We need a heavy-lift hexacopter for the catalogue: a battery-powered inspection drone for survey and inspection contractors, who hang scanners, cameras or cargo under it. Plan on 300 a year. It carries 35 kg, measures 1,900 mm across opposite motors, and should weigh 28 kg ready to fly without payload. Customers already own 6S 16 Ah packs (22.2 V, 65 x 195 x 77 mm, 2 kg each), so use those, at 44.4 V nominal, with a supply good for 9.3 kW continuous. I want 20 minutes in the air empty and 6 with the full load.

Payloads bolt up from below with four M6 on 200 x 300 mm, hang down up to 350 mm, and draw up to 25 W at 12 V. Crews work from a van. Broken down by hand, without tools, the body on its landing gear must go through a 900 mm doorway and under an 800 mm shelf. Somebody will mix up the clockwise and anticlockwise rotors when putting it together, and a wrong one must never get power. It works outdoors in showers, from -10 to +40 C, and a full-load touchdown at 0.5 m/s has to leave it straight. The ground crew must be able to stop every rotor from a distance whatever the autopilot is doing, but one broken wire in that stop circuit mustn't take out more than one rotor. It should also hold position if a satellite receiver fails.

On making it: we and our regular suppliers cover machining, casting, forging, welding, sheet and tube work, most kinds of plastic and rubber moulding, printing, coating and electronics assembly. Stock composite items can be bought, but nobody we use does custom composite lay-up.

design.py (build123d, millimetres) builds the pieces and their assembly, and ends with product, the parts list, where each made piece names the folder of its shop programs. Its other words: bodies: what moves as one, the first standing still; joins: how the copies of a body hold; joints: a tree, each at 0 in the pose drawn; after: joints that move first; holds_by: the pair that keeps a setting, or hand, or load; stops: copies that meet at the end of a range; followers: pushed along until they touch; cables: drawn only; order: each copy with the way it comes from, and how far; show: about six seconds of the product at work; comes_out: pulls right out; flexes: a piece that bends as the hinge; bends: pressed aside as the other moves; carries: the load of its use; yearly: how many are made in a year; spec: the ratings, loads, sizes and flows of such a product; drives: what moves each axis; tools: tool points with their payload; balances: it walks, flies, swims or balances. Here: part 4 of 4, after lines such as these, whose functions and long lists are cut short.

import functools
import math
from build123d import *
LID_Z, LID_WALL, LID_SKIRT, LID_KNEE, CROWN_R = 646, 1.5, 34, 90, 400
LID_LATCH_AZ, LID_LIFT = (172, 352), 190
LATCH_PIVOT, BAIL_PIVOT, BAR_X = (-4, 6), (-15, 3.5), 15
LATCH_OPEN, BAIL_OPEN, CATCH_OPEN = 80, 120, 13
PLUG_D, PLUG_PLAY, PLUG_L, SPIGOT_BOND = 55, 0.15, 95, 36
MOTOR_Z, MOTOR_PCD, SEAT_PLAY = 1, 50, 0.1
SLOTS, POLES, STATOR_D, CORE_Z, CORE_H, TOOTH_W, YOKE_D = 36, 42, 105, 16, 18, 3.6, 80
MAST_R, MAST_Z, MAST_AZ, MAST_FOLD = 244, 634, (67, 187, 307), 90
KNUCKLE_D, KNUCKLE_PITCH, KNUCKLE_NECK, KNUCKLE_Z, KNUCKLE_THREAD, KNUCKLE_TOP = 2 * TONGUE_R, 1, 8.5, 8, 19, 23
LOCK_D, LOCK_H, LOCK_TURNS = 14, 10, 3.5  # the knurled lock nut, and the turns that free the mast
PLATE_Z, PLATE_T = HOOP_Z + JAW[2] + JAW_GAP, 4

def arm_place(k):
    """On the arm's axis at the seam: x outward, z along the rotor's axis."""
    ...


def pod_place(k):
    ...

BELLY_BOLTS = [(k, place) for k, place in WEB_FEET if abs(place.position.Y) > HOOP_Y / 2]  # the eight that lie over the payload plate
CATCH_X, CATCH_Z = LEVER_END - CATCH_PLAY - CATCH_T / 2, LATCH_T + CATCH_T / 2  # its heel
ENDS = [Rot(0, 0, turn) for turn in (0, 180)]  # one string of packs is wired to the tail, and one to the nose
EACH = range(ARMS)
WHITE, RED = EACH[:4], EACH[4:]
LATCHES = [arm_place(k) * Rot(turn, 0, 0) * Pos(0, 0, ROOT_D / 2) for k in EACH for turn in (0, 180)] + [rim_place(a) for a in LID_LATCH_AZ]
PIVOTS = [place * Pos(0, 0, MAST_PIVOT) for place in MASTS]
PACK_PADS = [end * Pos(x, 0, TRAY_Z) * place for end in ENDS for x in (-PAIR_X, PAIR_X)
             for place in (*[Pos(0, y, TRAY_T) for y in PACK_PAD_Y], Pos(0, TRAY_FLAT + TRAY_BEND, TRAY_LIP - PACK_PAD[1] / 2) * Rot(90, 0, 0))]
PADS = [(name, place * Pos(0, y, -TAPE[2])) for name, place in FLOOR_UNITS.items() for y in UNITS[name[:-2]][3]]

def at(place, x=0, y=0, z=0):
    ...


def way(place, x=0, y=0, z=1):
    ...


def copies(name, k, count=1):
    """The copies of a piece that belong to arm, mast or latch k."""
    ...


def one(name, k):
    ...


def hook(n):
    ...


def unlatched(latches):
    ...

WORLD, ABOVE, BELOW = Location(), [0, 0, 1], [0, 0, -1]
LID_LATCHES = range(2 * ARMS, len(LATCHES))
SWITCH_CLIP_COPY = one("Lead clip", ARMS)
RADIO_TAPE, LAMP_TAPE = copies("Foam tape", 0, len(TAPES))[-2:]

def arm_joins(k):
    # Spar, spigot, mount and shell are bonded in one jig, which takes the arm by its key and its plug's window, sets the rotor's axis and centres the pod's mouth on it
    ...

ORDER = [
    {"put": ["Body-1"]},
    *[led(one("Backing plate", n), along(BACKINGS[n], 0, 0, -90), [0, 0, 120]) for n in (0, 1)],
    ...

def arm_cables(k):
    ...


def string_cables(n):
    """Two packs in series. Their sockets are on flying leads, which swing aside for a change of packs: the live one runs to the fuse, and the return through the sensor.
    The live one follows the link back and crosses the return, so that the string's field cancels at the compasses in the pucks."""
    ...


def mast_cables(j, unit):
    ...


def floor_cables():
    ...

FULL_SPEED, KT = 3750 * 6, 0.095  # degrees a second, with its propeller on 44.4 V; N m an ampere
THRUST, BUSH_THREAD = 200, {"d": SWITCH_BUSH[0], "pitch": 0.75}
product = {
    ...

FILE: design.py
    "joins": [
        *[join for k in EACH for join in arm_joins(k)],
        *[[one(a, j), one(b, j), "glue"] for j in range(3) for a, b in (("Mast rod", "Mast knuckle"), ("Mast rod", "Mast saucer"), ("Receiver puck", "Mast saucer"), ("Lead plug", "Mast rod"))],
        *[[name, "Body-1", "glue"] for name in (*copies("Nut plate", 0, 3), *copies("Backing plate", 0, 2), *copies("Belly spacer", 0, len(BELLY_BOLTS)), "Floor doubler-1", "Lid seal-1", LAMP_TAPE)],
        *[[name, "Lid-1", "glue"] for name in ("Lid ring-1", *copies("Backing plate", 1, 2))],
        *[[name, "Floor doubler-1", "glue"] for name in ("Hub cup-1", *copies("Foam tape", 0, len(PADS)), *copies("Board post", 0, 4), SWITCH_CLIP_COPY)],  # the cup on elastic sealant
        *[[name, one("Foam tape", n), "glue"] for n, name in enumerate([*[unit for unit, _ in PADS], "Radio receiver-1", "Status lamp-1"])],
        *[[name, "Battery tray-1", "glue"] for name in copies("Pack pad", 0, len(PACK_PADS))],
        *[[name, "Payload plate-1", "glue"] for name in (RADIO_TAPE, "Payload socket-1")],
        *[[name, "Payload plate-1", "press"] for name in copies("Payload nut", 0, 4)],
        *[[name, "Bus spacer-1", "glue"] for name in ("Minus disc-1", "Plus disc-1")], *[[name, "Plus disc-1", "solder"] for name in copies("Branch fuse", 0, 2)], ["Potting-1", "Hub cup-1", "glue"],
        *[[one("Plug pad", n), one(name, n), "glue"] for n in range(4) for name in ("Battery", "Battery socket")],  # a pad's two halves peel apart
        *[[one("Battery plug", n), one("Battery socket", n), "press"] for n in range(4)],  # plugs hold by their sprung poles
        *[[strap, name, "tie"] for pair in (0, 1) for strap in copies("Battery strap", pair, 2) for name in ("Battery tray-1", *copies("Battery", pair, 2))],  # hook and loop
        *[[name, skid, "glue"] for n, skid in enumerate(("Left skid-1", "Right skid-1")) for name in (*copies("Skid plug", n, 2), one("Brace tee", n))],
        *[[tie, "Hoop-1", "tie"] for tie in copies("Cable tie", 0, 2)], *[[one("Mast tie", j), one("Mast rod", j), "tie"] for j in range(3)],
    ],
    "joints": [
        *[{"name": f"catch {n + 1}", "type": "hinge", "on": "frame", "moves": f"catch {n + 1}", "at": at(place, CATCH_X, 0, CATCH_Z), "axis": way(place, 0, -1, 0),
           "range": [0, CATCH_OPEN], "flexes": one("Latch catch", n)} for n, place in enumerate(LATCHES)],
        *[{"name": f"latch {n + 1}", "type": "hinge", "on": "frame", "moves": f"latch {n + 1}", "at": at(place, LATCH_PIVOT[0], 0, LATCH_PIVOT[1]), "axis": way(place, 0, 1, 0),
           "range": [0, LATCH_OPEN], "after": {f"catch {n + 1}": CATCH_OPEN}, "holds_by": [one("Latch catch", n), one("Latch lever", n)]} for n, place in enumerate(LATCHES)],
        *[{"name": f"bail {n + 1}", "type": "hinge", "on": f"latch {n + 1}", "moves": f"bail {n + 1}", "at": at(place, BAIL_PIVOT[0], 0, BAIL_PIVOT[1]), "axis": way(place, 0, -1, 0),
           "range": [0, BAIL_OPEN]} for n, place in enumerate(LATCHES)],
        *[{"name": f"arm {k + 1}", "type": "slide", "on": "frame", "moves": f"arm {k + 1}", "at": at(arm_place(k)), "axis": way(arm_place(k), 1, 0, 0), "range": [0, PLUG_L], "comes_out": True,
           "after": unlatched((2 * k, 2 * k + 1)), "holds_by": hook(2 * k)} for k in EACH],
        *[{"name": f"rotor {k + 1}", "type": "hinge", "on": f"arm {k + 1}", "moves": f"rotor {k + 1}", "at": at(pod_place(k), 0, 0, CORE_Z), "axis": way(pod_place(k))} for k in EACH],
        *[{"name": f"mast {j + 1}", "type": "hinge", "on": "frame", "moves": f"mast {j + 1}", "at": at(place), "axis": way(place, 0, 1, 0), "range": [0, MAST_FOLD],
           "after": {f"mast nut {j + 1}": 360 * LOCK_TURNS}, "holds_by": [one("Mast nut", j), one("Mast base", j)]} for j, place in enumerate(PIVOTS)],
        *[{"name": f"mast nut {j + 1}", "type": "screw", "on": f"mast {j + 1}", "moves": f"mast nut {j + 1}", "at": at(place), "axis": ABOVE, "pitch": KNUCKLE_PITCH,
           "range": [0, 360 * LOCK_TURNS]} for j, place in enumerate(PIVOTS)],
        {"name": "lid", "type": "slide", "on": "frame", "moves": "lid", "at": [0, 0, LID_Z], "axis": ABOVE, "range": [0, LID_LIFT], "comes_out": True,
         "after": unlatched(LID_LATCHES), "holds_by": "hand"},  # once it is unlatched
    ],
    "followers": [{"joint": f"bail {n + 1}", "between": hook(n), "toward": -1} for n in range(len(LATCHES))],
    "bends": [hook(n) for n in range(len(LATCHES))],
    "stops": [{"joint": f"mast {j + 1}", "at": angle, "between": [one("Mast knuckle", j), one("Mast base", j)]} for j in range(3) for angle in (0, MAST_FOLD)],
    "drives": [{"joint": f"rotor {k + 1}", "by": [one("Stator core", k), one("Magnet ring", k)], "rated": round(60 * KT, 1), "peak": round(80 * KT, 1), "speed": FULL_SPEED, "brake": False} for k in EACH],
    "tools": [{"on": "Payload plate-1", "at": [0, 0, PLATE_Z], "payload_kg": 35}],
    "balances": True,
    "carries": [{"on": ["Payload plate-1"], "newtons": 690}],  # 35 kg at a load factor of 2
    "cables": [*[c for k in EACH for c in arm_cables(k)], *[c for n in range(len(ENDS)) for c in string_cables(n)],
               *[c for j, unit in enumerate(("Inertial unit-1", "Inertial unit-2", "Flight controller-1")) for c in mast_cables(j, unit)], *floor_cables()],
    "order": ORDER,
    "show": [{"move": {f"rotor {k + 1}": turns * 360 * (1 if k % 2 else -1) for k in EACH}, "seconds": seconds, "steady": True} for turns, seconds in ((0.5, 1), (2.5, 1.5), (10, 2.5), (11, 1))],
    "spec": {"grams": 28000, "volts": 44.4, "watts": 9300,
             "loads": [{"on": one("Motor mount", k), "newtons": THRUST, "way": way(pod_place(k)), "at": at(pod_place(k), 0, 0, MOTOR_Z)} for k in (WHITE[0], RED[-1])]},  # the other arms are alike
}
